Our fitting centres need a myoelectric left hand with three working digits and a powered wrist, for adults with a short forearm stump. It comes with its skin electrodes, harness and cosmetic glove, and is worn all day.

1. Volume: 600 a year.
2. Size: adult hand, to wear a size 7 3/4 glove that also covers the wrist.
3. Socket: it takes a plain 45 mm cylinder, held by three M2 screws near its rear edge. Nothing may reach more than 85 mm behind the seam where the hand turns, plugs in its rear included, the loose harness aside.
4. Mass: 500 g at most with glove, without battery.
5. Grip: 65 N pinch at the tips; at least 80 mm opening with the glove on; closing in half a second unloaded; 2 kg payload.
6. Wrist: at least one full turn either way, at 120 degrees a second or more, with a peak of 1.5 N m.
7. Grip and wrist hold their position without current.
8. Static load: 223 N at the knuckles along the forearm, towards the palm and across the hand.
9. Pulled open by force, the hand gives way unharmed, but not below 80 N at the tips.
10. Supply: two-cell lithium pack in the socket, 7.4 V nominal, 6 to 8.4 V in use; about 30 W peak at 7.4 V.
11. Control: two muscle signals serve both movements. Electrodes must work near 50 Hz mains wiring and fit a pocket of 48 x 20 x 12 mm, strain reliefs included.
12. Environment: sweat from the stump, splashes on the hand; no immersion.
13. Service: the hand comes out with hand tools while the socket fitting stays in place.

We turn, mill, cut and bend sheet, print, weld and mould plastics and silicone in small series; suppliers cover castings, forgings, stampings, extrusions, gears, springs, heat treatment, plating, electronics and standard parts.

**Design reasoning**

**Grip and opening**

I start at the fingertips. Index and middle finger move as one on a pivot 54 mm ahead of the seam. The thumb has its own pivot 41 mm away. A fixed thumb would save a link, but with the fingers swung to 39 degrees the bare tips would stand only 58 mm apart. A link that swings the thumb back 38 degrees makes it 97 mm, so the thumb moves. Ring and little finger are foam on wire inside the glove.

When the tips meet, the pinch acts 85 mm from the finger pivot and 55 mm from the thumb's. The thumb turns 1.08 times as fast there, so 65 N asks 65 x (0.085 + 1.08 x 0.055) = 9.4 N m at the fingers. The motor is a brushed 20 x 20 mm unit that gives about 21 mN m at 4.1 A. With 670:1 and an assumed efficiency of 0.67 that is 9.4 N m. The same ratio gives 13,000 x 6 / 670 = 116 degrees a second, and the 41 degree stroke takes 0.35 s.

Laid along the forearm, reducer, lock and motor in their case take 38 mm of the 51 mm between base disc and finger pivot. The 13 mm left cannot hold a bevel pair and a tooth sector of 23 mm radius. I lay the drive across the palm, where it needs only spur gears: a 29:1 planetary reducer, 14:49 at module 0.5, then 10:66 at module 0.7. The last mesh carries 9.4 / 0.0231 = 407 N on teeth 7 mm wide, so all four gears are hobbed and case-hardened 16MnCr5. The reducer is only 15 mm long, and its stepped shaft has to be made to order.

**Holding without current, and letting go**

A self-locking worm would hold the grip, but it loses more than half the motor's work and the pinch with it. I put a wrap-spring backlock between motor and reducer, where the torque is smallest. The motor winds the spring in and turns with little drag; torque from the hand spreads it against a hardened ring. I estimate that it holds 54 mN m, against 19 that can come back.

The lock makes a slip clutch necessary, or a fall would go into the teeth. Two dry linings under three disc springs sit between the 49-tooth wheel and its shaft, set to 2.1 N m. That is 2.1 x 6.6 = 13.9 N m at the fingers, or 96 N at the tips when they meet, and more as the hand opens. Breaking away a fifth higher, it puts 2.52 / 3.5 = 0.72 N m on a reducer rated for 0.9 momentary and 0.6 lasting.

A lug under the sector meets a steel post at full opening. There is no encoder: the controller reckons the opening, resets it at each stall on the post and runs the last 8 degrees slowly.

**A wrist drive inside its own bearings**

The wrist uses the same motor, lock and clutch with a 230:1 reducer: 11.5 mN m x 230 x 0.7 = 1.85 N m. Pulse width holds its speed to 156 degrees a second. Bearings placed ahead of the drive would add about 33 mm to a wrist that already reaches 73 mm with its plugs, well past 85. So the 22 mm drive case sits inside a hollow 7075 hub, and three thin 25 x 32 x 4 ball bearings run round it.

A load of 223 N at the knuckles acts 64.7 mm ahead of the front pair, and the rear bearing sits 24.5 mm behind that pair. The rear one takes 223 x 64.7 / 24.5 = 589 N and the pair 812 N; each bearing is rated for 840 N static. The 12.1 N m at the seam puts about 12.1 / 0.023 = 526 N on a fastener of the 23 mm circle, 105 MPa in an M3 thread.

A loop of cable across the seam would need end stops and something to count turns. I use a slip ring. With the controller behind the wrist motor, only the grip motor's two leads cross the seam, so two gold-plated bronze tracks with two brushes each are enough.

**Frame, skin and electrodes**

At 600 a year I cut the flat pieces by laser and turn the round ones. Two 3 mm 6061 plates carry every fixed axis of the grip, bent in T4 and aged to T6. Each is located on the turned base by one round and one diamond dowel, with its holes reamed in one jig. The far plate rises 15 mm in a steep arm, so the thumb pin spans 11.5 mm between supports instead of 26.5. The digits are 4 mm 6061 under silicone sleeves. The link is 2 mm stainless and carries 65 x 55 / 15.3, about 235 N.

The knuckle cover, rear cover and electrode cases are moulded in ABS. The knuckle cover's wall ends lean 5 degrees where the mould shuts. The glove is silicone pressed round a loose core; an inner hand, also silicone, keeps it off the link and gears.

Each electrode has three cast stainless bars at 9.5 mm pitch, the outer two sensing and the middle one as reference. The amplifier, which is to have a 50 Hz notch, is potted in epoxy. A push button changes over between grip and wrist.

**Leads, assembly and service**

The grip leads run from the slip ring through a flat sleeve over the drive into the motor cap, where a 72 C cut-out sits in series. Brush leads follow grooves in the bearing housing to the board. The motor plugs have two and three ways and cannot be swapped. Electrodes and button use sealed plugs; the four power cores leave through a grommet, with a tie to take a pull.

I build the wrist first: front bearings, brush board, hub with its clutch, rear bearing, drive, board, cover. The collar and sleeve go on with four screws. Then come the base, far plate and grip drive, the digits with the pinion shaft already meshed, and the side plate. The bush at the end of the reducer's shaft is bonded once that plate is on, where the shaft puts it; pivot pins, clips and caps follow. For service the glove comes off first; then four collar screws and three plugs free the whole cartridge, and the sleeve stays in the socket.

**Against the brief**

- Volume: met; the processes suit 600 a year.
- Glove and socket: met, size 7 3/4 and a 45 mm sleeve with three M2 holes 2.5 mm from its rear edge. Depth: met, 73 mm to the plugs and 75 mm to the glove's cuff.
- Mass: missed. I estimate 483 g for the mechanism and electrodes and 90 g for glove, inner hand and foam: 573 g.
- Pinch: 65 N by calculation at 7.4 V with a cool motor, but I expect only 61 N at 6 V, and less once the motor is hot, so it is missed on an empty pack and with a hot motor. Even the 65 N has no margin: it rests on the assumed 0.67 and leaves out the glove's drag, so both must be measured before the motor is chosen.
- Opening: met, 97 mm bare and about 90 gloved. Closing: 0.35 s at full motor speed, and 0.35 x 7.4 / 6 = 0.43 s on 6 V; run-up and glove drag to be tested.
- Payload: 2 kg needs a friction of 0.15 at two contacts; to be tested.
- Wrist: met by calculation, with endless turning, 156 degrees a second and 1.85 N m. The glove's cuff has to slip round the socket as the hand turns; to be tested.
- Holding: to be tested. The lock's play lets the fingers back off up to 0.2 degrees.
- 223 N: the bearings pass by calculation, at 589 and 812 N against 840 each. The hub's fasteners aren't yet shown to hold: 105 MPa leaves out preload, and the two studs are set screws, not graded for tension. They must become tensile-grade studs, with the preload worked out. I estimate up to 210 MPa in the plates and 1.4 mm of sway; to be tested. Across the hand it is missed as a holding load: it acts 19 mm off the wrist's axis, and its 4.3 N m slips the wrist clutch, so the hand turns away.
- Forced opening: met by calculation at 96 N. Lining wear of 0.05 mm takes about 8 % off, which leaves 88 N against 80, and the nut can be reset.
- Power: met, 7.4 x 4.1 = 30 W.
- Control: both movements are served; mains rejection to be tested. Electrode size: met, 43.2 x 18 x 10.2 mm.
- Sweat and splash: to be tested. The rear is sealed, but the hand relies on its glove and the collar's lead slots are open and have to be sealed round the leads.
- Service: met, with four collar screws and three plugs; the sleeve stays.
- Worn all day: the life of brushes, linings and glove, and a day's draw on the pack, have yet to be worked out.

Some weak spots stay open. The wrist clutch breaks away at 2.9 N m on a reducer rated for 3 momentary, too close for an estimate; point 3 has to bring a stronger one. After a forced opening the stop is met once at speed: lug, post and far plate need checking at 2.52 x 6.6 / 0.0177 = 940 N.

The gravest is a hazard: the thumb lies in the index finger's plane, so a thin handle is held at two points only, and a hot pan can swivel and spill.

**Still to do**

The model that follows has none of these changes yet, and all four points, with the new studs, the sealed slots and the open sums above, hold up its release.

1. Thumb: its tip must reach across and be broad enough to press on both fingers; at its present 8.6 mm it would slip between their 7 mm sleeves, which stand 18.5 - 7 = 11.5 mm apart. The twist on thumb and pin, and the room in the glove, have to be worked out.
2. Grip motor: it must still give 21 mN m on 6 V when hot, with at most 6 / 4.1 = 1.46 ohm in the whole circuit. A larger one costs mass and room.
3. Wrist: worn linings must still hold 4.3 N m, so the clutch has to be set to 4.3 / 0.92 = 4.7 N m and the reducer bear 4.7 x 1.2 = 5.6 N m as it breaks away. Whether they fit inside the hub has to be worked out.
4. Mass: ask the buyer whether 573 g, plus what 1 to 3 add, is acceptable.

design.py (build123d, millimetres) builds the pieces and their assembly, and ends with product, the parts list, where each made piece names the folder of its shop programs. Its other words: bodies: what moves as one, the first standing still; joins: how the copies of a body hold; joints: a tree, each at 0 in the pose drawn; stops: copies that meet at the end of a range; loops: pins that close a linkage; couples: gears, screws, belts and cables; cables: drawn only; order: each copy with the way it comes from, and how far; show: about six seconds of the product at work; stands: false if it is held, hung or bolted down; mounted: what a wall, door or bench holds; along: threaded on before the wire is fixed; beside: lies by the product; bends: pressed aside as the other moves; in_place: wound, tied or threaded where it sits; yearly: how many are made in a year; spec: the ratings, loads, sizes and flows of such a product; drives: what moves each axis; tools: tool points with their payload; unit: two parts of one bought reducer or screw; tolerances: datums, sizes and fits that matter, by piece. Part 1 of 4:

FILE: design.py
"""Myoelectric left hand with three digits and a powered wrist, with its electrodes, harness and cosmetic glove."""

from functools import cache
from math import acos, asin, atan2, cos, degrees, dist, hypot, pi, radians, sin, tan

from build123d import *


# Hand coordinates: X along the forearm from the turning seam, Y to the back of the hand, Z to the thumb side.
# The round wrist pieces have Z along the forearm from that seam, and X to the back of the hand.


def polar(radius, angle, centre=(0, 0)):
    return centre[0] + radius * cos(radians(angle)), centre[1] + radius * sin(radians(angle))


def bearing_of(start, end):
    return degrees(atan2(end[1] - start[1], end[0] - start[0]))


ROLL, PITCH, LIFT, WRIST_CLOCK = 41, 4.5, 27.7, 2.5

# Wrist shell. Hand, wrist and controller are one cartridge: the four collar screws hold it in the sleeve, which stays in the socket.
WRIST_D, COLLAR_BORE, SEAM_GAP = 45, 42, 0.5
COLLAR_END, SLEEVE_END = -17.5, -66.3
COLLAR_SCREW_Z, COLLAR_SCREW_ANGLES, COUNTERSINK = -12.6, (0, 90, 180, 270), 5.6
SLOT_ANGLES, SLOT_W, SLOT_END, SLOT_DIMPLE = (45, 225), 2.2, -2.7, 3.3
SLEEVE_BORE, SLEEVE_FRONT, SPIGOT_SLOT_END, SLEEVE_RELIEF_D, SLEEVE_RELIEFS = 39.5, -7.7, -16.2, 43, ((-19, -35.5), (-41, -56.2))
SEAL_BORE, SEAL_LEAD_IN, SEAL_SEAT_D, SEAL_W, SEAL_CORD = 38.5, 1.5, 36.1, 2, 1.5  # O-ring 35 x 1.5, squeezed by a fifth; it passes the front lands freely
ANCHOR_Z, ANCHOR_ANGLES = -63.8, (70, 190, 310)

# Wrist bearings 6705, a pair in front and one behind. A narrow pair sets the hub up to 0.24 deeper, so all that turns with it has 0.5 or more behind it
BEARING_BORE, BEARING_D, BEARING_W = 25, 32, 4
BEARING_Z = (-10.5, -14.5, -37)
HOUSING_FRONT, HOUSING_SHOULDER, HOUSING_END, WAIST_D, WAIST, WEB_BORE, GROOVE_FLOOR = -4.3, -7.5, -41, 33.5, (-18, -32.5), 30.4, 18.1
HUB_D, HUB_FLOOR, HUB_END, HUB_BORE, SPIGOT_D, SPIGOT_H = 28, -6.8, -39.3, 22.5, 17, 2.5
RING_GROOVE_D, RING_GROOVE_W, RING_T = 24, 1.3, 1.2  # for snap ring SW 25
STUD_R, STUD_ANGLES, STUD_DEPTH, WASHER_T = 11.5, (0, 180), 4, 1
STUDS, BASE_SCREWS = ([polar(STUD_R, angle + turn) for angle in STUD_ANGLES] for turn in (0, 90))  # the screws take a load across the palm
THIN_BOARD, SLIP_D, SLIP_BORE, TRACK_R, TRACK_W, TRACK_T = 0.8, 40.8, 30.5, (16.8, 19), 1.5, 0.3
RIB_D, RIB_BORE, RIB_H = SLIP_BORE - 0.3, HUB_D + 0.4, 0.7  # it centres the slip ring on the base
BRUSH_SCREW_R, BRUSH_SCREW_ANGLES, BRUSH_SCREW_DEPTH, BRUSH_WIRE_R = 17.9, (135, 315), 5, 19.1
BRUSH_T, BRUSH_W, BRUSH_FOOT, BRUSH_TIP, BRUSH_RADIUS, BRUSH_ANGLE, BRUSH_PRESS = 0.3, 1.3, 5, 1.2, 0.6, 16, 0.02
BRUSH_SPREAD, BRUSH_FOOT_R = 60, 17.9
SLIP_PADS = (polar(16.7, -13.5), polar(16.7, -20.5))

# Control board, on standoffs behind the wrist motor, and rear cover
BOARD_D, BOARD_T, STANDOFF_L, STANDOFF_R, STANDOFF_ANGLES = 38.2, 1.2, 13, 14.5, (90, 210, 330)
STANDOFFS = [polar(STANDOFF_R, angle) for angle in STANDOFF_ANGLES]
WRIST_FLANGE_D, WRIST_FLANGE_T, WRIST_PILOT, WRIST_NOTCH, WRIST_SCREW_DEPTH = 39.2, 3, (32.2, 1), (18.8, 2.5), 6.4
WRIST_SCREWS = [polar(17.7, angle) for angle in (0, 120, 240)]
BOARD_Z = HOUSING_END - WRIST_FLANGE_T - STANDOFF_L - BOARD_T
VOLTS, PEAK_MA, BOARD_SCREW_HOLE, BRUSH_SCREW_HOLE = 7.4, 4100, 2.4, 2.2
SOCKET_R, SOCKET_PITCH, SOCKET_H, PLUG_H, SOCKETS = 15.5, 2, 6, 8, {"Grip": (270, 2), "Wrist": (150, 3)}  # angle and ways: neither plug fits the other's socket
SOCKET_PIN, SOCKET_HOLE = (0.6, 2.4), 0.9
SEALED_R, SEALED_H, SEALED_PLUG_H, SEALED_TAIL, SEALED = 10.5, 10, 15, 1.2, {"Electrode": (270, 4), "Switch": (150, 2)}  # under the board, through the cover
BOARD_LEADS = {"supply": [(1.8, -1.8), (-1.8, -1.8)], "capacitor": [(-1.8, 1.8), (1.8, 1.8)]}
COVER_D, COVER_WALL, COVER_BORE, COVER_BOSS_D, COVER_WELL, WINDOW_RIM = 38.3, 1.6, 33.2, 5.2, (5.4, 4.4), (1, 3)
COVER_H = BOARD_Z - SLEEVE_END
GROMMET_HOLE, POWER_CORE_D, SEALING_WASHER_T = 9, 1.3, 0.3
TIE_Z, TIE_W, TIE_BORE, GATHER = SLEEVE_END + 2.9, 2.5, 3.9, 0.5
GROMMET_BORES = [(GATHER * x, GATHER * y) for lead in BOARD_LEADS.values() for x, y in lead]

# Drives: one motor, backlock and slip clutch serve both axes. Z is 0 on a case's front face.
CASE_D, CASE_BORE, FLANGE_T, CASE_SPIGOT = 22, 20.1, 3, 4
FLANGE_SIZE, FLANGE_CORNER, FLANGE_HUB_D = (20, 30.6), 3, 23.4
FLANGE_HOLES = [(x, y) for x in (-7, 7) for y in (-12.3, 12.3)]
CASE_WEB, WRIST_CASE_Z, GRIP_CASE_STEP = 1.8, HUB_FLOOR - 1, (17, 0.8)  # the step makes room for the grip's clutch
GEARBOX_PILOT, GEARBOX_SCREWS, GEARBOX_THREAD = 7, [polar(6, angle) for angle in (60, 180, 300)], (19, 0.5)
MOTOR_D, MOTOR_L, MOTOR_SHAFT_D, MOTOR_PILOT, MOTOR_SCREWS, MOTOR_TERMINAL_R = 20, 20, 2, (8.5, 1), [(-6.75, 0), (6.75, 0)], 7
GRIP_GEARBOX_L, GRIP_GEARBOX_RATIO, WRIST_GEARBOX_L, WRIST_GEARBOX_RATIO = 15, 29, 23.5, 230
GRIP_OUTPUT, JOURNAL_D, OUTPUT_STEP = (3.5, 1.3), 2.5, 0.3  # diameter and flat; the flat ends a step short of the case
CUT_OUT, CUT_OUT_TAB = (5.8, 3.75, 1.15), 1.6

# Backlock, between motor and gearbox; Z is 0 on the motor's face. A spring presses outward in a hard ring, and its two tangs lie between two wedge-shaped jaws.
# The motor's jaw pushes a tang the way that winds the spring in, so it slips (0.7 mN m); the gearbox's jaw pushes the other way, so it spreads and locks.
# The gaps between the jaws let the tangs lie 60 degrees off opposite. At a friction of 0.06, and with a coil 0.2 under size, it still holds 54 mN m,
# and the slip clutches let 19 at most come back to it
LOCK_L, LOCK_FLANGE_T, LOCK_LIP, LOCK_RELIEF, LOCK_SCREW_SEAT = 5.5, 1.5, (6.5, 0.5), (18.2, 1.3), 2
LOCK_SCREW_HOLE, LOCK_COUNTERBORE = 1.8, 3.7
LOCK_BORE, LOCK_RING_L = 7, 3.9
LOCK_WIRE, LOCK_TURNS, LOCK_PITCH, LOCK_PRELOAD, TANG_R, TANG_BEND = 0.25, 13.5, 0.26, 0.4, 2.4, 0.4  # the free coil is larger by the preload
JAW_D, JAW_ANGLE, JAW_APEX, JAW_HUB_D, JAW_BORE, JAW_FILLET = 6.2, 130, 0.45, 3.4, 3.7, 0.9
JAW_Z, JAW_MIDDLE, JAW_END, CAM_PILOT, SUN_Z, SUN_L = 0.7, 2.9, 5.3, (2.05, 4.8), 6, 2.4

# Slip clutch; Z is 0 on the back of its flange. Three disc springs DIN 2093 A 14 in series, pressed 0.57 in all, hold a web between dry linings with 690 N.
# At a friction of 0.3 that is 2.25 N m, and 0.05 of wear takes 8 % off it. Each clutch is run in, and its nut then set on a torque gauge
CLUTCH_D, CLUTCH_FLANGE_T, CLUTCH_L, CLUTCH_BORE, CLUTCH_SLEEVE, CLUTCH_PITCH, CLUTCH_ROOM = 14, 1, 10, (5, 2), (7, 3), 0.5, 14.5
LINING_BORE, LINING_T, CLUTCH_WEB, KEYED_T, DISC_SPRINGS, DISC_SPRING_T, DISC_SPRING_RISE = 7.2, 0.5, 1.3, 1, 3, 0.8, 0.11
NUT_FLATS, NUT_CORNERS, NUT_H = 8, 9, 2.8
WEB_Z = CLUTCH_FLANGE_T + LINING_T
KEYED_Z = WEB_Z + CLUTCH_WEB + LINING_T
DISC_SPRING_H = DISC_SPRING_T + DISC_SPRING_RISE
*DISC_SPRING_Z, NUT_Z = (KEYED_Z + KEYED_T + k * DISC_SPRING_H for k in range(DISC_SPRINGS + 1))

# Grip gears: module, teeth, profile shift, backlash
MOTOR_PINION, WHEEL, PINION, SECTOR = (0.5, 14, 0.2, 0.05), (0.5, 49, -0.2, 0.05), (0.7, 10, 0.4, 0.03), (0.7, 66, -0.4, 0.03)

# Axes of the grip
MOTOR_AT = (19, 1)
WHEEL_AT = polar(WHEEL[0] * (MOTOR_PINION[1] + WHEEL[1]) / 2, 0, MOTOR_AT)
FINGER_LINE = 43
FINGER_AT = polar(SECTOR[0] * (PINION[1] + SECTOR[1]) / 2, FINGER_LINE, WHEEL_AT)
THUMB_AT = (51.5, -22)
CRANK, TAIL = (10.5, -12.7), polar(16.7, 150)  # the link's pins, from the finger and the thumb pivot
CRANK_AT = (FINGER_AT[0] + CRANK[0], FINGER_AT[1] + CRANK[1])
TAIL_AT = (THUMB_AT[0] + TAIL[0], THUMB_AT[1] + TAIL[1])
LINK_L = dist(CRANK_AT, TAIL_AT)
GRIP_RANGE = (-2, 39)

# The open stop: a lug under the sector meets a short steel post close over the far plate, and bears the 17 N m at which the clutch breaks away
STOP_R, STOP_ANGLE, STOP_W, STOP_H, STOP_FACE_R, STOP_BACK = 17.7, 259, 5, 6, 6, 189
POST_D, POST_H, POST_PILOT, POST_STUD, POST_THREAD = 9, 2.6, (5.5, 2.6), (5, 7.2), 0.8
STOP_AT = polar(STOP_R, STOP_ANGLE, FINGER_AT)

# Levels across the palm
PLATE_T, SIDE_Z, FAR_Z = 3, 21.5, -10.5
DIGIT_T, INDEX_Z, MIDDLE_Z = 4, 13.5, -5
SECTOR_Z, SECTOR_T = MIDDLE_Z + DIGIT_T, 7
LINK_T, LINK_Z = 2, 11.3
CASE_Z, CLUTCH_Z, WHEEL_T = 14.6, 21.2, 3.2
WHEEL_Z, FLANGE_Z = CLUTCH_Z - 0.1 - WHEEL_T, FAR_Z - CASE_Z

# Fits
END_PLAY, RUNNING, SLIP, SHIM_T = 0.1, 0.04, 0.03, 0.5
PRESS, SHAFT_PRESS, RING_PRESS, LIGHT_PRESS = 0.035, 0.02, 0.015, 0.012

# Base
DISC_T, FLARE_R, FLARE_Z = 2.8, 25.3, 8.5
LUG_W, LUG_T, LUG_H, LUG_FOOT_T, LUG_FOOT_H, LUG_NOTCH_W, LUG_NOTCH_Z = 26.6, 3.5, 17.2, 2.5, 5.5, 10, 14
FAR_LUG_W, FAR_LUG_H, FAR_NOTCH_W, FAR_NOTCH_Z = 30, 8.5, 14, 6.8
SCREW_WAY_W = 6.4  # through the far lug
LEAD_SLOT_AT, LEAD_SLOT, LEAD_SLOT_CORNER = (16.1, -4.9), (7.6, 4.6), 1.6
# The flat sleeve on the grip's leads bows over the drive: x, y, z, width and twist of its sections
LEAD_SLEEVE = [(1, 13.7, -4.9, 4.4, 0), (6, 13.7, -5, 4.6, 0), (12, 14.7, -4.8, 5, 15), (17.5, 15.9, -4.6, 6, 35), (22, 14.9, -4.6, 5.2, 20), (27, 15, -4.4, 5.8, 20)]
LEAD_SLEEVE_T, LEAD_SLEEVE_WALL = 2, 0.3
SIDE_SCREWS = [(14, y) for y in (-10.5, 10.5)]
FAR_SCREWS = [(5.8, y) for y in (-11.5, 11.5)]
SIDE_DOWELS, FAR_DOWELS = [(12.2, y) for y in (-5.5, 5.5)], [(5, y) for y in (-7.5, 7.5)]
DOWEL_D, DOWEL_L, DOWEL_DEPTH = 2, 5, 1.7
DIAMOND_D, DIAMOND_LAND, DIAMOND_W = 1.98, 0.4, 1.4  # the second dowel of each plate is relieved toward the first, and takes up 0.05 in their distance

# Plates. An outline is a ring of circles (x, y, radius) joined by tangents; a negative radius is hollow.
EAR_WAY, EAR_DROP, EAR_SLOPE, EAR_RADIUS, EAR_FLAT = -55, 2.5, 35, 4, 5
ARM_WAY, ARM_RISE, ARM_SLOPE, ARM_RADIUS, ARM_FLAT, ARM_R = -20, 15, 80, 4, 4, 5.5  # a steep crank keeps the notch beside the arm away from the drive's bore
SIDE_OUTLINE = [(11.8, -13, 1.5), (31, -29.8, -15), (*THUMB_AT, 5.8), (51.7, -6, -4), (45, -0.5, 4), (54.3, 4.5, -5), (*FINGER_AT, 6.5),
                (40.3, 19.2, -3), (35, 6.8, 10), (26, 17.9, -4), (12, 10.9, 3), (5.2, 8.6, 2), (5.2, -4.6, 2), (8.6, -11.4, -1.5)]
ARM_ROOT, ARM_W, ARM_CORNER_R, ARM_NOTCH_R, ARM_BLEND_R = 16, 15, 4, 2.5, 6  # the arm's palm side
ARM_NOTCH = polar(ARM_R + ARM_NOTCH_R, ARM_WAY + 90, polar(-ARM_ROOT, ARM_WAY, THUMB_AT))
ARM_BLEND = polar(ARM_BLEND_R - ARM_NOTCH_R + 0.2, 0, ARM_NOTCH)  # the notch runs out in a wide curve on the side that the pinch stretches
ARM_CORNER = polar(ARM_W - ARM_R - ARM_CORNER_R, ARM_WAY - 90, polar(-3, ARM_WAY, THUMB_AT))
FAR_EAR_R, PAD_SCREW_AT = 4.7, (42.6, 19.2)
HEAD_RELIEF = [(4, 6, 1), (-26.5, 0, -30), (4, -6, 1)]  # over a base screw, whose ISO 7046 head stands up to 0.35 proud
FAR_OUTLINE = [(4, -13.8, 1), (*ARM_CORNER, ARM_CORNER_R), (*THUMB_AT, ARM_R), (*ARM_NOTCH, -ARM_NOTCH_R), (*ARM_BLEND, -ARM_BLEND_R), (*STOP_AT, 6.2), (61, 11, -4),
               (*FINGER_AT, FAR_EAR_R), (47.4, 24.2, -2.5), (*PAD_SCREW_AT, 2.8), (32, 22.4, -6), (4, 15.3, 1), *HEAD_RELIEF]
PLATE_EDGE_R = 0.6  # the side plate's outer edge, rounded by tumbling
PAD_R, PAD_T, PAD_EDGE_R, PAD_SKIRT_H, PAD_SKIRT_ARC = 6.2, 2.5, 0.8, 2.3, (-25, 120)  # the skirt wraps the far plate's ear
LEAD_HOLE_AT, LEAD_HOLE_D, LEAD_BORE = (32.3, 10), 4.5, 3
PIN_D, BUSH_D, BUSH_L, BUSH_PROUD = 4, 6, 2.5, 0.2
NOSE_HOLE_D, NOSE_BUSH_D, NOSE_HEAD = 4, 3.7, (4.8, 0.3)  # the bush finds its place on the gearbox's shaft and is bonded there
PAD_OUTLINE = [(*FINGER_AT, PAD_R), (46.6, 25, -2), (*PAD_SCREW_AT, 3.5)]
PAD_HOLES = [(FINGER_AT, PIN_D + 0.2), (PAD_SCREW_AT, 2.2)]
CLIP_GROOVE_D, CLIP_GROOVE_W, CAP_GROOVE_Z, PIN_END = 3.2, 0.7, 1.5, 3.4
PIN_HEAD, DRIVER_SLOT = 2, (1.5, 0.9)
CAP_D, CAP_H, CAP_BORE, CAP_BEAD = 10.5, 5.2, 3.8, 3.4
MOTOR_CAP_D, MOTOR_CAP_H, MOTOR_CAP_WALL, MOTOR_CAP_BORE = 26.4, 12.6, 1.8, 21.4

# Digits, about their pivots
FINGER_OUTLINE = [(-1.5, -1.5, 7), (14, -10.6, 5.5), (34, -28.7, -5), (47.8, -45.7, -5), (60.4, -58.8, 3.1), (55, -39.6, 5), (39.2, -14.2, 5), (0.5, -0.3, 6)]
CRANK_R, LOBE_FILLET = 4, 2  # a lobe on the finger's palm edge carries the cross bolt
BALL_D, BALL_Z, BALL_COLLAR, BALL_COVE = 4.8, 2.7, (5.6, 0.8), 0.6  # the cross bolt's head, over the index finger's face
LIP_D, LIP_H, LIP_BORE, LIP_WAY = (13, 8), 4.4, 5.9, 50  # the index finger's sleeve rises half round the ball
FINGER_SLEEVE_WALL, FINGER_PAD, SLEEVE_GRIP = (1.25, 1.5), (60.5, -59.3, 4.6), 0.12
FINGER_MOUTH, FINGER_CUTAWAY, NUT_WINDOW_D = ((9.9, 7), (1.5, -19)), ((8.8, 7), (19.8, -9.5), (15.5, -21)), 8.6
RIDGE, RIDGE_W, RIDGE_H, RIDGE_BEND = ((16.5, -16.9), (37.2, -24.1), (50.4, -40.3)), 3.8, 0.6, 5.4  # along the sleeve's palm edge
THUMB_OUTLINE = [(*TAIL, 4), (3, -4, 7), (37.5, -27.7, 6), (52.3, -28.8, 2.8), (39, -15.2, -10), (0, 0, 5.6), (-3, 13.2, -6.5)]
THUMB_SLEEVE_OUTLINE = [(5, -11, 9), (37.8, -27.9, 7.6), (52.8, -28.5, 5.2), (41, -11.8, -12), (4, -1.6, 6.4)]
THUMB_SLEEVE_WALL, THUMB_MOUTH = 2.3, ((12.2, 5), (-7, -17))
THUMB_SEAM_AT, THUMB_SEAM_WAY, THUMB_SEAM_W, THUMB_SEAM_H = (18, -14.5), -25, 0.6, 0.2  # a fine rib round the sleeve
FINGER_HUB_TOP, THUMB_SPACER_TOP = (face - SHIM_T - END_PLAY for face in (SIDE_Z, SIDE_Z - EAR_DROP))
HUB_TUBE_D, HUB_FLANGE_D, SPACER_D, SPACER_STEP_D, LINK_EYE_R = 8, 12, 7, 5.5, 4.4
LINK_OUTLINE = [(0, 0, LINK_EYE_R), (16.5, -2.5, 5), (LINK_L, 0, LINK_EYE_R), (23.5, 7.5, 3.5), (12.5, 8.6, -5.5)]  # from the crank's eye; its blade closes the side plate's notch
THUMB_SPACER_D, THUMB_SPIGOT_D, STAKE_D = 9, 6.5, 4.8
SECTOR_OUTLINE = [(0, 0, 5.5), (*polar(26, 176.2), 1), (-26, -12, 1), (*polar(26, 232), 1), (-1, -20.5, -7.5), (*CRANK, CRANK_R)]  # it ends in two tooth gaps
# The knuckle cover fills the room between the fingers, wraps the sector's back and shields its teeth; z is 0 on the sector's underside.
KNUCKLE_OUTLINE = [(0, 0, 6.8), (*SECTOR_OUTLINE[1][:2], 2.3), *SECTOR_OUTLINE[2:4], (-2.4, -19, -6), (*CRANK, 6)]
KNUCKLE_BRIM_R, KNUCKLE_CORNER, KNUCKLE_EDGE_R, KNUCKLE_FLANK_T, KNUCKLE_BLEND, KNUCKLE_WALL, KNUCKLE_PLAY = 22.8, 1.3, 1, 2, 2.5, 1.5, 0.15
PINION_WAY, KNUCKLE_CORE = (21.6, 0.8), (5.8, 9.4)  # under the brim
WALL_END_X, WALL_END_WAY, WALL_END_LEAN = -22.2, -75, 5  # the wall ends behind the teeth and under the nose, where the mould shuts
SHAFT_D, WHEEL_RECESS_D = 5.6, 20
POCKET_R, POCKET_W, POCKET_ARC, POCKET_DEPTH = 10.5, 7.5, (190, 232), 5.5  # it lightens the sector
SECTOR_FILLET = 0.5  # round the stop lug and in the pocket

# Electrodes
ELECTRODE, ELECTRODE_CORNER, ELECTRODE_WALL, LID_T = (30, 18, 9), 4, 1.4, 1.2
BAR, BAR_PITCH, BAR_PROUD, BAR_FLANGE, BAR_FLANGE_T = (4.2, 11), 9.5, 1.2, 0.6, 1.2
BAR_BOSS, EPOXY_T, POTTING_Z = (4, 0.5), 0.1, 2.8  # the boss keeps the bar off the board
ELECTRODE_BOARD_CORNER, TRIMMER_AT, TRIMMER_HOLE = 2.4, (0, -3.9), 3
ELECTRODE_BOARD, LAND_X, LAND_Y = (26.4, 14.4), 11.2, (1.7, 0, -1.7)  # lands for supply, ground and signal at each end
PEG_D, PEG_L, PEG_Z, PEG_BORE, CORE_D = 3.2, 8, 2.8, 2.3, 0.75

# Plugs and their boots, along X: x, y, width, height and corner radius of their sections
PLUG_AXIS, BATTERY_PLUG_AXIS, WIRE_WAY, BOOT_GRIP = 4.8, 3.6, (4.2, 1.8), 0.05
SOCKET_TAIL, SOCKET_BODY = [(-8, 0, 5.2, 3.6, 1.6), (0, 0, 6, 4.6, 1.8)], [(0, 0, 8.5, 6.5, 1.5), (4.5, 0, 12, 8, 1.5), (12, 0, 13, 8, 1.5)]
SOCKET_SHROUD, PLUG_NOSE = [(12, 0, 12, 9.6, 1.2), (19.5, 0, 12, 9.6, 1.2)], [(13, 0, 9, 6.4, 0.8), (19.5, 0, 9, 6.4, 0.8)]
PLUG_BODY = [(19.5, 0, 13, 8, 1.5), (24, 0, 13, 8, 1.5), (31.5, 0, 9.5, 6.5, 1.5)]
LATCH_W, LATCH_T, LATCH_X, CATCH, GRIP_RIBS = 6.5, 0.9, (13, 24), (15.5, 4.2, 1.4), (6, 8, 10)
PLUG_BOOT = [(25, 0, 14.2, 9.4, 2.6), (31, -1, 13.4, 9.2, 3.2), (38, -4.4, 11.6, 8.4, 3.8), (46, -7.8, 12.4, 9.6, 4.5), (51.5, -9.6, 11, 8.8, 4.2), (55, -10.6, 7.4, 6.2, 3), (56.2, -11, 3, 2.6, 1.2)]
BOOT_WAY, BOOT_BORE, BOOT_BEAD = [(31.5, 0), (38, -3.2), (46, -7), (52.5, -11.2), (56.3, -15.5), (57.6, -19.5)], 3.2, 6
BATTERY_PLUG = [(15, 0, 6.5, 5, 1.2), (20, 0, 8.4, 6.2, 1.2), (32, 0, 8.4, 6.2, 1)]
BATTERY_BOOT = [(0, 0, 5.4, 3.6, 1.6), (5, 0, 8.4, 6, 2.6), (12, 0, 9.4, 7, 2.8), (20, 0, 9.4, 7.2, 1.8)]
BATTERY_CONTACT = (2.8, 3.8, 8)  # width, pitch and depth of its two cavities

ELECTRODE_PLACES = ((-49.5, 161.5, 69), (-16.5, 112, 65))
GLOVE_PLACE, PLUG_PLACE, BATTERY_PLUG_PLACE = (-85.8, 6.3, -97.4), (0.7, 119.7, 73.5), (3, 100.7, 64)
GLOVE_ROLL, GLOVE_PITCH, GLOVE_LIFT = 24.7, 11.1, 40.7
SPLICE_PLACE, CAPACITOR_PLACE, SWITCH_PLACE = (-25, 147, 43), (23, 132, -14), (-31, 187, 14)

# Glove, size 7 3/4, in hand coordinates as it is worn with the grip 15 degrees open: the frame lies inside the inner hand, and each sleeve reaches its fingertip.
GLOVE_WALL, NAIL_RISE, NAIL_L, NAIL_W, NAIL_BANKS = 1.1, 0.4, 15, 1.4, (10, 10, 5, -10, 170)  # the nail's width in half widths of its digit
CREASE_W, CREASE_DEPTH, CREASE_SAG = 0.7, 0.2, 0.6
CREASES = {5: ((-1.5, 0.45), (1.5, 0.6), (4.5, 0.5)), 3: ((-1, 0.4), (1.5, 0.55))}  # at a section counted from the tip: distance ahead, and half length in half widths
# Oval sections of the arm: x, y, z, half height, half width, bank
GLOVE_ARM = [(-75, -0.5, 0, 26, 37.5, -21), (-56, 0, 0.5, 26, 35, -21), (-38, 0, 0.5, 26.5, 32, -18), (-19, 0, -0.5, 26, 30, -12), (0, 0, -1, 26.5, 30, 0)]
# Rings round the palm, from the index finger's knuckle over the back and home by the ball of the thumb: two points behind each digit's back, and two behind its front
GLOVE_PALM = [[(20, 20, 26), (20, 26, 16), (20, 27, 4), (20, 26, -6), (20, 23, -16), (20, 19, -26), (20, 13, -33), (20, 4, -38), (20, -5, -38), (20, -15, -34),
               (20, -21, -26), (20, -24, -19), (20, -28, -11), (20, -33, -3), (20, -36, 7), (20, -33, 18), (20, -23, 27), (20, -11, 33), (20, 1, 34), (20, 11, 33)],
              [(39, 24, 32), (39, 31, 20), (39, 32, 7), (39, 30, -6), (39, 26, -16), (39, 21, -25), (39, 15, -35), (39, 6, -42), (39, -6, -44), (39, -15, -37),
               (39, -19, -28), (39, -22, -21), (39, -27, -16), (39, -34, -12), (39, -43, -5), (39, -50, 7), (39, -45, 25), (39, -28, 37), (39, -8, 40), (39, 11, 38)],
              [(59, 31, 34), (59, 35, 16), (59, 34, 6), (58, 34, -10), (55, 27, -18), (53, 23, -27), (53, 15, -34), (53, 6, -45), (53, -8, -44), (55, -11, -35),
               (55, -9, -27), (57, -8, -20), (60, -8, -13), (63, -9, -7), (67, -7, 1), (65, -28, -2), (52, -51, 2), (51, -50, 31), (66, -20, 36), (67, 3, 35)]]
# Sections of the four fingers and the thumb from root to tip: x, y, z, half width, half height
GLOVE_DIGITS = [[(82.5, 15, 18.5, 9.7, 13.2), (100, 12, 17.5, 9.6, 11.9), (110, 1.5, 18.5, 9.3, 10.4), (120.5, -7, 18, 9, 9.3), (126.5, -18, 17.5, 8.3, 8.2), (132.5, -29, 16.5, 6.5, 6.3)],
                [(82, 16, -3.5, 9.4, 12.4), (100.5, 12, -4, 9.8, 11), (111, 1.5, -4, 8.8, 9.7), (121, -8.5, -5, 8.2, 8.9), (127.5, -20, -5, 8.4, 8.4), (134.5, -30, -7, 7, 6.8)],
                [(71, 10, -22.5, 6.8, 9.7), (88.5, 7.5, -23.5, 8, 9.1), (99.5, -2, -23.5, 7.9, 8.2), (109.5, -12, -23, 7.7, 7.6), (117, -23, -22, 7.2, 6.8), (124.5, -34.5, -22, 5.8, 5.2)],
                [(66.5, -1, -39.5, 7.2, 8.5), (79, -1.5, -38.5, 7.6, 8.2), (86.5, -8.5, -38.5, 7.5, 7.6), (94, -16.5, -37.5, 7.2, 7), (99, -26, -36.5, 6.8, 6.2), (103.5, -35.5, -36, 5.5, 4.9)],
                [(64, -43.5, 17.5, 13.3, 13.2), (73, -53, 18.5, 11.5, 11.1), (81.5, -60, 18.5, 11.3, 10.3), (91, -63, 17.5, 10.6, 8.9), (102.5, -66, 17.5, 8.3, 6.6)]]
GLOVE_BANKS = (0, 0, 10, 25, 0)
# The inner hand pads the frame and keeps the skin off the link and the gears. Its collar grips the base's disc behind the lugs, and the digits leave by its slanted front
INNER_WALL, INNER_COLLAR_D, INNER_FRONT, INNER_FRONT_WAY = 1.4, WRIST_D - 0.6, (71, 0, 0), (1, -0.18, -0.22)
FINGER_CORE_D, FINGER_WIRE_D, FINGER_WIRE_BEND = 12.5, 3, [(58, 8, -24), (50, 4, -29), (57, 0, -36)]

MIN_Z = (Align.CENTER, Align.CENTER, Align.MIN)
MAX_Z = (Align.CENTER, Align.CENTER, Align.MAX)


# Sketch helpers


def outline(circles, grow=0):
    """The face inside a counter-clockwise ring of circles that are joined by their tangents."""
    circles = [(x, y, r + grow) for x, y, r in circles]
    pairs = list(zip(circles, circles[1:] + circles[:1]))
    normals = [bearing_of(a, b) - degrees(acos((a[2] - b[2]) / dist(a[:2], b[:2]))) for a, b in pairs]
    edges = []
    for k, (a, b) in enumerate(pairs):
        before, after = normals[k - 1], normals[k]
        turn = (after - before) % 360 - (360 if a[2] < 0 else 0)
        edges.append(Edge.make_three_point_arc(*(polar(a[2], before + turn * part, a) for part in (0, 0.5, 1))))
        edges.append(Edge.make_line(polar(a[2], after, a), polar(b[2], after, b)))
    return Face(Wire(edges))


def polygon(*corners):
    """A face through corners (x, y), or (x, y, radius) for a rounded one; it looks up whichever way round they go."""
    wire = Wire.make_polygon([corner[:2] for corner in corners])
    face = Face(wire)
    for x, y, radius in (corner for corner in corners if len(corner) == 3):
        face = face.fillet_2d(radius, [face.vertices().sort_by_distance((x, y, 0))[0]])
    return face if face.normal_at().Z > 0 else -face


def turned(*section):
    """Revolves a section of (radius, z) corners about Z."""
    return revolve(Plane.XZ * polygon(*section), Axis.Z)


def ring(outside, bore, low, high, edge=0.2):
    """A turned ring with all four edges broken."""
    r, b = outside / 2, bore / 2
    return turned((b + edge, low), (r - edge, low), (r, low + edge), (r, high - edge), (r - edge, high), (b + edge, high), (b, high - edge), (b, low + edge))


def disc_blank(diameter, thick, edge):
    r = diameter / 2
    with BuildPart() as blank:
        turned((0, 0), (r - edge, 0), (r, edge), (r, thick - edge), (r - edge, thick), (0, thick))
    return blank.part


def drill(plane, places, diameter, depth, countersink=0, mode=Mode.SUBTRACT):
    """Holes that go down from a plane, with a 90 degree countersink of the given diameter."""
    for place in places:
        with Locations(plane * Pos(*place)):
            Cylinder(diameter / 2, depth, align=MAX_Z, mode=mode)
            if countersink:
                Cone(diameter / 2, countersink / 2, (countersink - diameter) / 2, align=MAX_Z, mode=mode)


def radial(radius, angle, z):
    """The plane that touches a cylinder about Z and looks outward."""
    return Plane((*polar(radius, angle), z), x_dir=(0, 0, 1), z_dir=(*polar(1, angle), 0))


def d_section(diameter, flat):
    """A round section with one flat on its -X side."""
    with BuildSketch(mode=Mode.PRIVATE) as section:
        Circle(diameter / 2)
        with Locations((-flat - diameter / 2, 0)):
            Rectangle(diameter, diameter, mode=Mode.SUBTRACT)
    return section.sketch


def tip_radius(gear):
    module, teeth, shift, _ = gear
    return module * (teeth / 2 + 1 + shift)


def gear_section(gear):
    """Involute teeth of 20 degrees, the first one on +X."""
    module, teeth, shift, backlash = gear
    pressure, tip = radians(20), tip_radius(gear)
    root, base = tip - 2.25 * module, module * teeth / 2 * cos(pressure)
    involute = lambda angle: tan(angle) - angle
    at_pitch = (pi / 2 + 2 * shift * tan(pressure) - backlash / module) / teeth + involute(pressure)
    half = lambda r: degrees(at_pitch - involute(acos(min(base / r, 1))))
    low = max(root, base)
    radii = [low + (tip - low) * (k / 4) ** 1.5 for k in range(5)]
    edges = []
    for middle in (360 * k / teeth for k in range(teeth)):
        for side in (-1, 1):
            edges.append(Edge.make_spline([Vector(polar(r, middle + side * half(r))) for r in radii]))
            if base > root:
                edges.append(Edge.make_line(*(polar(r, middle + side * half(base)) for r in (root, base))))
        edges.append(Edge.make_three_point_arc(*(polar(tip, middle + side * half(tip)) for side in (-1, 0, 1))))
        edges.append(Edge.make_three_point_arc(*(polar(root, middle + turn) for turn in (half(root), 180 / teeth, 360 / teeth - half(root)))))
    face = Face(Wire(edges))
    return face if face.normal_at().Z > 0 else -face


def crank_corners(rise, slope, radius, flat):
    """Where the middle of a cranked plate turns, measured back from the pivot in its ear."""
    upper = -flat - (radius + PLATE_T / 2) * tan(radians(slope / 2))
    return upper - abs(rise) / tan(radians(slope)), upper


def cranked(way, rise, slope, radius, flat, width):
    """A strip of plate along a way through the thumb pivot, whose end is set off by two bends."""
    first, second = crank_corners(rise, slope, radius, flat)
    lean = PLATE_T / 2 * tan(radians(slope / 2)) * (1 if rise > 0 else -1)
    under, over = (radius + PLATE_T, radius) if rise > 0 else (radius, radius + PLATE_T)
    side = polygon((-70, 0), (first + lean, 0, under), (second + lean, rise, over), (10, rise),
                   (10, rise + PLATE_T), (second - lean, rise + PLATE_T, under), (first - lean, PLATE_T, over), (-70, PLATE_T))
    plane = Plane((*THUMB_AT, 0), x_dir=(*polar(1, way), 0), z_dir=(*polar(1, way - 90), 0))
    return extrude(plane * side, width / 2, both=True, mode=Mode.PRIVATE)


def lift(z):
    return Plane.XY.offset(z)


# Wrist


def sleeve_bore():
    """The corners of the sleeve's bore from front to rear; it bears on the housing's two lands and on the seal, and each relief ends in a lead-in."""
    bore, relief = SLEEVE_BORE / 2, SLEEVE_RELIEF_D / 2
    reliefs = [corner for start, end in SLEEVE_RELIEFS for corner in ((bore, start), (relief, start), (relief, end + relief - bore), (bore, end))]
    return [(bore + 0.4, SLEEVE_FRONT), (bore, SLEEVE_FRONT - 0.4), *reliefs, (SEAL_BORE / 2, reliefs[-1][1] - SEAL_LEAD_IN), (SEAL_BORE / 2, SLEEVE_END + 0.3)]


def make_wrist_sleeve():
    r, spigot = WRIST_D / 2, (COLLAR_BORE - RUNNING) / 2
    with BuildPart() as sleeve:
        turned(*sleeve_bore(), (SEAL_BORE / 2 + 0.3, SLEEVE_END), (r - 0.4, SLEEVE_END), (r, SLEEVE_END + 0.4), (r, COLLAR_END - 0.25), (r - 0.25, COLLAR_END),
               (spigot, COLLAR_END), (spigot, SLEEVE_FRONT - 0.3), (spigot - 0.3, SLEEVE_FRONT))
        for angle in SLOT_ANGLES:  # for the brush leads
            with BuildSketch(radial(r, angle, SLEEVE_FRONT)):
                SlotCenterToCenter(2 * (SLEEVE_FRONT - SPIGOT_SLOT_END), SLOT_W)
            extrude(amount=-3, mode=Mode.SUBTRACT)
        for angle in COLLAR_SCREW_ANGLES:
            drill(radial(r, angle, COLLAR_SCREW_Z), [(0, 0)], 3.1, 3)
        for angle in ANCHOR_ANGLES:
            drill(radial(r, angle, ANCHOR_Z), [(0, 0)], 2, 4)
    return sleeve.part


def make_collar():
    r, length = WRIST_D / 2, SLOT_END - COLLAR_END
    with BuildPart() as collar:
        ring(WRIST_D, COLLAR_BORE, COLLAR_END, -SEAM_GAP, 0.3)
        for angle in COLLAR_SCREW_ANGLES:
            drill(radial(r, angle, COLLAR_SCREW_Z), [(0, 0)], 3.2, 3, countersink=COUNTERSINK)
        for angle in SLOT_ANGLES:
            with BuildSketch(radial(r, angle, COLLAR_END)):
                SlotCenterToCenter(2 * length, SLOT_W)
            extrude(amount=-3, mode=Mode.SUBTRACT)
            drill(radial(r, angle, SLOT_END), [(0, 0)], SLOT_W - 0.2, 3, countersink=SLOT_DIMPLE)
    return collar.part


def make_bearing_housing():
    flange, land, waist = (COLLAR_BORE - RUNNING) / 2, (SLEEVE_BORE - RUNNING) / 2, WAIST_D / 2
    seat, web, pilot = (BEARING_D - LIGHT_PRESS) / 2, WEB_BORE / 2, WRIST_PILOT[0] / 2
    _, front, rear = BEARING_Z
    with BuildPart() as housing:
        turned((seat + 0.3, HOUSING_FRONT), (flange - 0.3, HOUSING_FRONT), (flange, HOUSING_FRONT - 0.3), (flange, HOUSING_SHOULDER), (land, HOUSING_SHOULDER),
               (land, WAIST[0]), (waist, WAIST[0]), (waist, WAIST[1]), (land, WAIST[1]), (land, HOUSING_END + 0.4), (land - 0.4, HOUSING_END),
               (pilot + 0.2, HOUSING_END), (pilot, HOUSING_END + 0.2), (pilot, rear - 0.5), (seat, rear), (seat, rear + BEARING_W), (web, rear + BEARING_W),
               (web, front), (seat, front), (seat, HOUSING_FRONT - 0.3))
        for angle in SLOT_ANGLES:  # ways for the brush leads
            with Locations(radial(GROOVE_FLOOR, angle, 0)):
                Box(-2 * HOUSING_END, SLOT_W, 4, align=MIN_Z, mode=Mode.SUBTRACT)
        for angle in COLLAR_SCREW_ANGLES:
            drill(radial(land, angle, COLLAR_SCREW_Z), [(0, 0)], 3, 4)
        drill(lift(HOUSING_FRONT), [polar(BRUSH_SCREW_R, angle) for angle in BRUSH_SCREW_ANGLES], 2, BRUSH_SCREW_DEPTH)
        drill(lift(HOUSING_END + WRIST_SCREW_DEPTH), WRIST_SCREWS, 2, WRIST_SCREW_DEPTH)
    return housing.part


def make_wrist_hub():
    r, spigot, shoulder, (_, pair, groove) = HUB_D / 2, (SPIGOT_D - SLIP) / 2, BEARING_Z[0] + BEARING_W, BEARING_Z
    tight, easy = (BEARING_BORE + LIGHT_PRESS) / 2, (BEARING_BORE - SLIP) / 2  # the front bearings are pressed on, the rear one slides
    room, sleeve, web = CLUTCH_ROOM / 2, CLUTCH_SLEEVE[0] / 2, HUB_FLOOR + WEB_Z
    with BuildPart() as hub:
        turned((room + 0.3, SPIGOT_H), (spigot - 0.3, SPIGOT_H), (spigot, SPIGOT_H - 0.3), (spigot, 0), (r - 0.3, 0), (r, -0.3), (r, shoulder + 0.4),
               (tight + 1, shoulder + 0.4), (tight + 1, shoulder), (tight, shoulder), (tight, pair), (easy, pair - 1), (easy, groove),
               (RING_GROOVE_D / 2, groove), (RING_GROOVE_D / 2, groove - RING_GROOVE_W), (easy, groove - RING_GROOVE_W), (easy, HUB_END + 0.3), (easy - 0.3, HUB_END),
               (HUB_BORE / 2 + 0.3, HUB_END), (HUB_BORE / 2, HUB_END + 0.3), (HUB_BORE / 2, HUB_FLOOR), (room, HUB_FLOOR), (room, web),
               (sleeve, web), (sleeve, web + CLUTCH_WEB), (room, web + CLUTCH_WEB), (room, SPIGOT_H - 0.3))
        drill(Plane.XY, STUDS + BASE_SCREWS, 3, STUD_DEPTH + 1.5)
    return hub.part


def make_slip_ring():
    with BuildPart() as board:
        with BuildSketch():
            Circle(SLIP_D / 2)
            Circle(SLIP_BORE / 2, mode=Mode.SUBTRACT)
        extrude(amount=THIN_BOARD)
    return board.part


def track_ring(radius):
    """A solid ring under hard gold, soldered on the slip ring's board."""
    with BuildPart() as track:
        with BuildSketch():
            Circle(radius + TRACK_W / 2)
            Circle(radius - TRACK_W / 2, mode=Mode.SUBTRACT)
        extrude(amount=TRACK_T)
    return track.part


def make_inner_track():
    return track_ring(TRACK_R[0])


def make_outer_track():
    return track_ring(TRACK_R[1])


def make_brush_board():
    with BuildPart() as board:
        with BuildSketch():
            Circle(SLIP_D / 2)
            Circle(SLIP_BORE / 2, mode=Mode.SUBTRACT)
            with Locations(*(polar(BRUSH_SCREW_R, angle) for angle in BRUSH_SCREW_ANGLES)):
                Circle(BRUSH_SCREW_HOLE / 2, mode=Mode.SUBTRACT)
        extrude(amount=THIN_BOARD)
    return board.part


def brush_corners():
    """The knee, crest and tip of the brush's middle line."""
    slope, middle = radians(BRUSH_ANGLE), BRUSH_RADIUS + BRUSH_T / 2
    rise = -HOUSING_FRONT - 2 * THIN_BOARD - TRACK_T + BRUSH_PRESS - BRUSH_T + middle * (1 / cos(slope) - 1)
    crest = (BRUSH_FOOT + rise / tan(slope), BRUSH_T / 2 + rise)
    return (BRUSH_FOOT, BRUSH_T / 2), crest, polar(BRUSH_TIP, -BRUSH_ANGLE, crest)


def make_brush():
    knee, crest, tip = brush_corners()
    lean, over = BRUSH_T / 2 * tan(radians(BRUSH_ANGLE / 2)), BRUSH_T / 2 / cos(radians(BRUSH_ANGLE))
    inner, outer = BRUSH_RADIUS, BRUSH_RADIUS + BRUSH_T
    side = polygon((0, 0), (knee[0] + lean, 0, outer), (crest[0], crest[1] - over, inner), polar(-BRUSH_T / 2, 90 - BRUSH_ANGLE, tip),
                   polar(BRUSH_T / 2, 90 - BRUSH_ANGLE, tip), (crest[0], crest[1] + over, outer), (knee[0] - lean, BRUSH_T, inner), (0, BRUSH_T))
    with BuildPart() as brush:
        extrude(Plane.XZ * side, BRUSH_W / 2, both=True)
    return brush.part


def brush_places():
    """Two brushes on each track, either side of their lead; the crest lies over the track, the foot in the middle of the board."""
    places, span = [], brush_corners()[1][0] - BRUSH_FOOT / 2
    for track, middle in zip(TRACK_R, SLOT_ANGLES):
        for side in (-1, 1):
            crest = polar(track, middle + side * BRUSH_SPREAD)
            foot = polar(BRUSH_FOOT_R, middle + side * (BRUSH_SPREAD - degrees(acos((track**2 + BRUSH_FOOT_R**2 - span**2) / (2 * track * BRUSH_FOOT_R)))))
            places.append((foot, bearing_of(foot, crest)))
    return places


def on_board(radius, angle):
    """The place of a socket whose row of pins lies across a radius."""
    return Pos(*polar(radius, angle)) * Rot(0, 0, angle + 90)


def socket_pins(ways):
    return [(SOCKET_PITCH * (k - (ways - 1) / 2), 0) for k in range(ways)]


def sealed_section(ways, grow=0):
    with BuildSketch(mode=Mode.PRIVATE) as section:
        RectangleRounded(SOCKET_PITCH * ways + 3.6 + 2 * grow, 6.6 + 2 * grow, 1.2 + grow)
    return section.sketch


def make_control_board():
    with BuildPart() as board:
        with BuildSketch():
            Circle(BOARD_D / 2)
            with Locations(*STANDOFFS):
                Circle(BOARD_SCREW_HOLE / 2, mode=Mode.SUBTRACT)
            with Locations(*(on_board(SOCKET_R, angle) * Pos(*pin) for angle, ways in SOCKETS.values() for pin in socket_pins(ways))):
                Circle(SOCKET_HOLE / 2, mode=Mode.SUBTRACT)
        extrude(amount=BOARD_T)
    return board.part


def rear_cover_body():
    """The O-ring lies in a rebate of the rim, which the control board closes."""
    r, seat, shoulder, rim, (well, depth) = COVER_D / 2, SEAL_SEAT_D / 2, COVER_H - SEAL_W, COVER_H - 0.2, COVER_WELL
    with BuildPart() as body:
        turned((0, 0), (r - 0.4, 0), (r - 0.06, 0.4), (r, shoulder), (seat, shoulder), (seat, rim), (0, rim))
        with Locations(*STANDOFFS):
            Cone(well / 2 + 0.08, well / 2, depth, align=MIN_Z, mode=Mode.SUBTRACT)
    return body.part

def make_rear_cover():
    body, bore, well, depth = rear_cover_body(), COVER_BORE / 2, COVER_WELL[0] / 2, COVER_WELL[1]
    hollow = polygon((0, COVER_WALL), (bore - 0.08, COVER_WALL, 0.4), (bore, COVER_H), (0, COVER_H))
    boss = polygon((well + 0.06, COVER_WALL), (well + 1.1, COVER_WALL), (well + 1, depth + 1.3, 0.6), (COVER_BOSS_D / 2 + 0.04, depth + 1.3), (COVER_BOSS_D / 2, COVER_H),
                   (BOARD_SCREW_HOLE / 2, COVER_H), (BOARD_SCREW_HOLE / 2, depth), (well, depth))
    with BuildPart() as cover:
        add(body)
        revolve(Plane.XZ * hollow, Axis.Z, mode=Mode.SUBTRACT)
        with Locations(*STANDOFFS):
            add(revolve(Plane.XZ * boss, Axis.Z, mode=Mode.PRIVATE))
        for angle, ways in SEALED.values():  # windows for the sealed sockets, with a rim for the sealant
            extrude(on_board(SEALED_R, angle) * sealed_section(ways, WINDOW_RIM[0] + 0.1), WINDOW_RIM[1])
            extrude(on_board(SEALED_R, angle) * sealed_section(ways, 0.1), WINDOW_RIM[1], mode=Mode.SUBTRACT)
        drill(lift(COVER_WALL), [(0, 0)], GROMMET_HOLE, COVER_WALL)
    return cover.part


# Drives


def case_blank(front, *rear):
    """A tube for gearbox and motor with a web in front; front lists the section's corners at its front edge, and rear those from the flange on."""
    r, bore, pilot, end = (CASE_D - RUNNING) / 2, CASE_BORE / 2, GEARBOX_PILOT / 2, rear[-1][1]
    with BuildPart() as blank:
        turned((pilot, 0), *front, (r, rear[0][1]), *rear, (bore + 0.3, end), (bore, end + 0.3), (bore, -CASE_WEB), (pilot, -CASE_WEB))
    return blank.part


def grip_case_blank():
    r, disc, rear = (CASE_D - RUNNING) / 2, hypot(*FLANGE_SIZE) / 2 - 1, FLANGE_Z - FLANGE_T
    step, drop = GRIP_CASE_STEP[0] / 2, GRIP_CASE_STEP[1]
    return case_blank([(step, 0), (step, -drop), (r - 0.3, -drop), (r, -drop - 0.3)],
                      (disc, FLANGE_Z), (disc, rear), (r, rear), (r, rear - CASE_SPIGOT + 0.3), (r - 0.3, rear - CASE_SPIGOT))


def flange_section():
    with BuildSketch() as flange:
        RectangleRounded(*FLANGE_SIZE, FLANGE_CORNER)
        Circle(FLANGE_HUB_D / 2)
        fillet([v for v in flange.vertices() if abs(hypot(v.X, v.Y) - FLANGE_HUB_D / 2) < 0.01 and abs(v.Y) > 1], 3.5)
    return flange.sketch


def make_grip_case():
    blank, flange = grip_case_blank(), flange_section()
    with BuildPart() as case:
        add(blank)
        extrude(flange, 40, dir=(0, 0, -1), mode=Mode.INTERSECT)
        drill(Plane((0, 0, FLANGE_Z - FLANGE_T), z_dir=(0, 0, -1), x_dir=(1, 0, 0)), FLANGE_HOLES, 2.2, FLANGE_T, countersink=4.5)
        drill(Plane.XY, GEARBOX_SCREWS, 2.2, CASE_WEB, countersink=4.5)
    return case.part


WRIST_FLANGE_Z = HOUSING_END - WRIST_CASE_Z


def wrist_case_blank():
    r, pilot, front, rear = WRIST_FLANGE_D / 2, (WRIST_PILOT[0] - SLIP) / 2, WRIST_FLANGE_Z + WRIST_PILOT[1], WRIST_FLANGE_Z - WRIST_FLANGE_T
    tube = (CASE_D - RUNNING) / 2
    return case_blank([(tube - 0.4, 0), (tube, -0.4)], (pilot - 0.3, front), (pilot, front - 0.3), (pilot, WRIST_FLANGE_Z), (r, WRIST_FLANGE_Z), (r, rear + 0.3), (r - 0.3, rear))


def make_wrist_case():
    blank, top = wrist_case_blank(), lift(WRIST_FLANGE_Z + WRIST_PILOT[1])
    with BuildPart() as case:
        add(blank)
        drill(Plane.XY, GEARBOX_SCREWS, 2.2, CASE_WEB, countersink=4.5)
        drill(lift(WRIST_FLANGE_Z), WRIST_SCREWS, 2.2, WRIST_FLANGE_T)
        drill(top, STANDOFFS, 2, WRIST_FLANGE_T + WRIST_PILOT[1])
        with BuildSketch(lift(WRIST_FLANGE_Z)):  # notches for the brush leads
            with PolarLocations(WRIST_FLANGE_D / 2, len(SLOT_ANGLES), SLOT_ANGLES[0]):
                SlotCenterToCenter(WRIST_FLANGE_D - 2 * WRIST_NOTCH[0], WRIST_NOTCH[1])
        extrude(amount=-WRIST_FLANGE_T, mode=Mode.SUBTRACT)
    return case.part


# Backlock


def make_lock_housing():
    """It takes the place of the gearbox's motor plate."""
    r, thread, seat, (lip, lip_t), (relief, relief_w) = MOTOR_D / 2, GEARBOX_THREAD[0] / 2, MOTOR_PILOT[0] / 2, LOCK_LIP, LOCK_RELIEF
    with BuildPart() as housing:
        turned((seat + 0.3, 0), (r - 0.2, 0), (r, 0.2), (r, LOCK_FLANGE_T), (relief / 2, LOCK_FLANGE_T), (relief / 2, LOCK_FLANGE_T + relief_w),
               (thread, LOCK_FLANGE_T + relief_w), (thread, LOCK_L - 0.4), (thread - 0.4, LOCK_L), (lip / 2, LOCK_L), (lip / 2, LOCK_L - lip_t), (seat, LOCK_L - lip_t), (seat, 0.3))
        drill(lift(LOCK_L), MOTOR_SCREWS, LOCK_COUNTERBORE, LOCK_L - LOCK_SCREW_SEAT)
        drill(lift(LOCK_L), MOTOR_SCREWS, LOCK_SCREW_HOLE, LOCK_L)
    return housing.part


def make_lock_ring():
    with BuildPart() as liner:
        ring(MOTOR_PILOT[0] + RING_PRESS, LOCK_BORE, 0, LOCK_RING_L, 0.15)
    return liner.part


COIL_R, COIL_L = (LOCK_BORE - LOCK_WIRE) / 2, LOCK_TURNS * LOCK_PITCH
TANG_TURN = degrees(asin(TANG_BEND / (COIL_R - TANG_BEND)))  # the angle of the coil that a tang's bend takes


def make_lock_spring():
    r, knee = LOCK_WIRE / 2, (COIL_R - TANG_BEND) * cos(radians(TANG_TURN))
    with BuildPart() as spring:
        turned((COIL_R - r, -r), (COIL_R + r, -r), (COIL_R + r, COIL_L + r), (COIL_R - r, COIL_L + r))
        for side, z in ((1, 0), (-1, COIL_L)):
            with BuildLine(lift(z)) as tang:
                Line((0, side * TANG_R), (0, side * knee))
                TangentArc((0, side * knee), polar(COIL_R, side * (90 + TANG_TURN)), tangent=(0, side))
            with BuildSketch(Plane((0, side * TANG_R, z), z_dir=(0, side, 0))):
                Circle(r - 0.01)
            sweep(path=tang.line)
    return spring.part


JAW_FACES = [polar(2 * JAW_D, -JAW_ANGLE / 2, (JAW_APEX, 0)), (JAW_APEX, 0), polar(2 * JAW_D, JAW_ANGLE / 2, (JAW_APEX, 0))]
JAW_TRAVEL = 29.5  # from the middle of its gap until a jaw meets a tang; they stand as the last drive left them


def jaw_section(hub, diameter=JAW_D):
    """A wedge on +X, with or without the hub; its apex stands off the axis, so that its outer corners meet the tangs."""
    with BuildSketch() as jaw:
        Circle(diameter / 2)
        add(polygon(*JAW_FACES), mode=Mode.INTERSECT)
        if hub:
            Circle(JAW_HUB_D / 2)
            fillet([v for v in jaw.vertices() if abs(hypot(v.X, v.Y) - JAW_HUB_D / 2) < 0.01 and abs(v.Y) > 1], JAW_FILLET)
        else:
            Circle(JAW_BORE / 2, mode=Mode.SUBTRACT)
    return jaw.sketch


def make_lock_driver():
    jaw, hub = jaw_section(False), jaw_section(True)
    with BuildPart() as driver:
        extrude(lift(JAW_Z) * hub, JAW_MIDDLE - JAW_Z)
        extrude(lift(JAW_MIDDLE) * jaw, JAW_END - JAW_MIDDLE)
        drill(lift(JAW_MIDDLE), [(0, 0)], MOTOR_SHAFT_D, JAW_MIDDLE - JAW_Z)
    return driver.part


def make_lock_cam():
    """It is piloted on the end of the motor's shaft, and its stub carries the gearbox's sun."""
    r, stub, end, middle, base = JAW_D / 2, (MOTOR_SHAFT_D + SHAFT_PRESS) / 2, SUN_Z + SUN_L, JAW_MIDDLE + END_PLAY, JAW_END + END_PLAY
    beside_jaw, beside_hub = (Face(Wire.make_circle(JAW_D)) - jaw_section(hub, JAW_D + 1) for hub in (False, True))
    with BuildPart() as cam:
        turned((0, JAW_Z), (r, JAW_Z), (r, SUN_Z), (stub, SUN_Z), (stub, end - 0.3), (stub - 0.2, end), (0, end))
        extrude(lift(JAW_Z) * beside_jaw, middle - JAW_Z, mode=Mode.SUBTRACT)
        extrude(lift(middle) * beside_hub, base - middle, mode=Mode.SUBTRACT)
        drill(lift(CAM_PILOT[1]), [(0, 0)], CAM_PILOT[0], CAM_PILOT[1] - middle)
    return cam.part


# Slip clutch


def clutch_hub_blank():
    r, sleeve = CLUTCH_D / 2, (CLUTCH_SLEEVE[0] - RUNNING) / 2
    with BuildPart() as blank:
        turned((0, 0), (r - 0.2, 0), (r, 0.2), (r, CLUTCH_FLANGE_T), (sleeve, CLUTCH_FLANGE_T), (sleeve, CLUTCH_L - 0.3), (sleeve - 0.3, CLUTCH_L), (0, CLUTCH_L))
    return blank.part


def make_clutch_hub():
    blank = clutch_hub_blank()
    with BuildPart() as hub:
        add(blank)
        extrude(d_section(*CLUTCH_BORE), CLUTCH_L, mode=Mode.SUBTRACT)
        with Locations((-CLUTCH_SLEEVE[1] - 2, 0, KEYED_Z - LINING_T)):
            Box(4, 8, CLUTCH_L, align=MIN_Z, mode=Mode.SUBTRACT)
    return hub.part


def make_clutch_lining():
    with BuildPart() as lining:
        Cylinder(CLUTCH_D / 2, LINING_T, align=MIN_Z)
        drill(lift(LINING_T), [(0, 0)], LINING_BORE, LINING_T)
    return lining.part


def make_clutch_plate():
    with BuildPart() as plate:
        Cylinder(CLUTCH_D / 2, KEYED_T, align=MIN_Z)
        extrude(d_section(LINING_BORE, CLUTCH_SLEEVE[1] + 0.1), KEYED_T, mode=Mode.SUBTRACT)
    return plate.part


def clutch_nut_blank():
    r, flats, bore, edge = NUT_CORNERS / 2, NUT_FLATS / 2, CLUTCH_SLEEVE[0] / 2, 0.3
    with BuildPart() as blank:
        turned((bore, 0), (flats + 0.2, 0), (r, edge), (r, NUT_H - edge), (flats + 0.2, NUT_H), (bore, NUT_H))
    return blank.part


def make_clutch_nut():
    blank = clutch_nut_blank()
    with BuildPart() as nut:
        add(blank)
        with BuildSketch():
            RegularPolygon(NUT_FLATS / 2, 6, major_radius=False)
        extrude(amount=NUT_H, mode=Mode.INTERSECT)
    return nut.part


# Grip gears

PINION_Z = CASE_Z + OUTPUT_STEP
PINION_L, WHEEL_WEB_Z = CLUTCH_Z - PINION_Z, CLUTCH_Z - WEB_Z - CLUTCH_WEB - WHEEL_Z


def motor_pinion_blank():
    return disc_blank(2 * tip_radius(MOTOR_PINION), PINION_L, 0.2)


def make_motor_pinion():
    blank = motor_pinion_blank()
    with BuildPart() as pinion:
        add(blank)
        extrude(Face(Wire.make_circle(6)) - gear_section(MOTOR_PINION), PINION_L, mode=Mode.SUBTRACT)
        extrude(d_section(*GRIP_OUTPUT), PINION_L, mode=Mode.SUBTRACT)
    return pinion.part


def wheel_blank():
    r, recess, bore, edge = tip_radius(WHEEL), WHEEL_RECESS_D / 2, CLUTCH_SLEEVE[0] / 2, 0.15
    with BuildPart() as blank:
        turned((bore, WHEEL_WEB_Z), (recess - 0.5, WHEEL_WEB_Z), (recess, 0), (r - edge, 0), (r, edge), (r, WHEEL_T - edge), (r - edge, WHEEL_T), (recess, WHEEL_T),
               (recess - 1, WHEEL_WEB_Z + CLUTCH_WEB), (bore, WHEEL_WEB_Z + CLUTCH_WEB))
    return blank.part


def make_wheel():
    blank = wheel_blank()
    with BuildPart() as wheel:
        add(blank)
        extrude(Face(Wire.make_circle(15)) - gear_section(WHEEL), WHEEL_T, mode=Mode.SUBTRACT)
    return wheel.part


SHAFT_LEVELS = (FAR_Z + 0.3, FAR_Z + PLATE_T + BUSH_PROUD + END_PLAY, SECTOR_Z - 0.5, SECTOR_Z + SECTOR_T + 0.5, CLUTCH_Z - CLUTCH_L, CLUTCH_Z, SIDE_Z + 2.4)


def pinion_shaft_blank():
    journal, r, tip, seat = (PIN_D - SLIP) / 2, SHAFT_D / 2, tip_radius(PINION), (CLUTCH_BORE[0] - SLIP) / 2
    start, shoulder, low, high, clutch, nose, end = SHAFT_LEVELS
    with BuildPart() as blank:
        turned((0, start), (journal - 0.3, start), (journal, start + 0.3), (journal, shoulder), (r, shoulder), (r, low), (tip - 0.3, low), (tip, low + 0.3),
               (tip, high - 0.3), (tip - 0.3, high), (r, high), (r, clutch), (seat, clutch), (seat, nose - 0.3), (seat - 0.3, nose), (journal, nose),
               (journal, end - 0.3), (journal - 0.3, end), (0, end))
    return blank.part
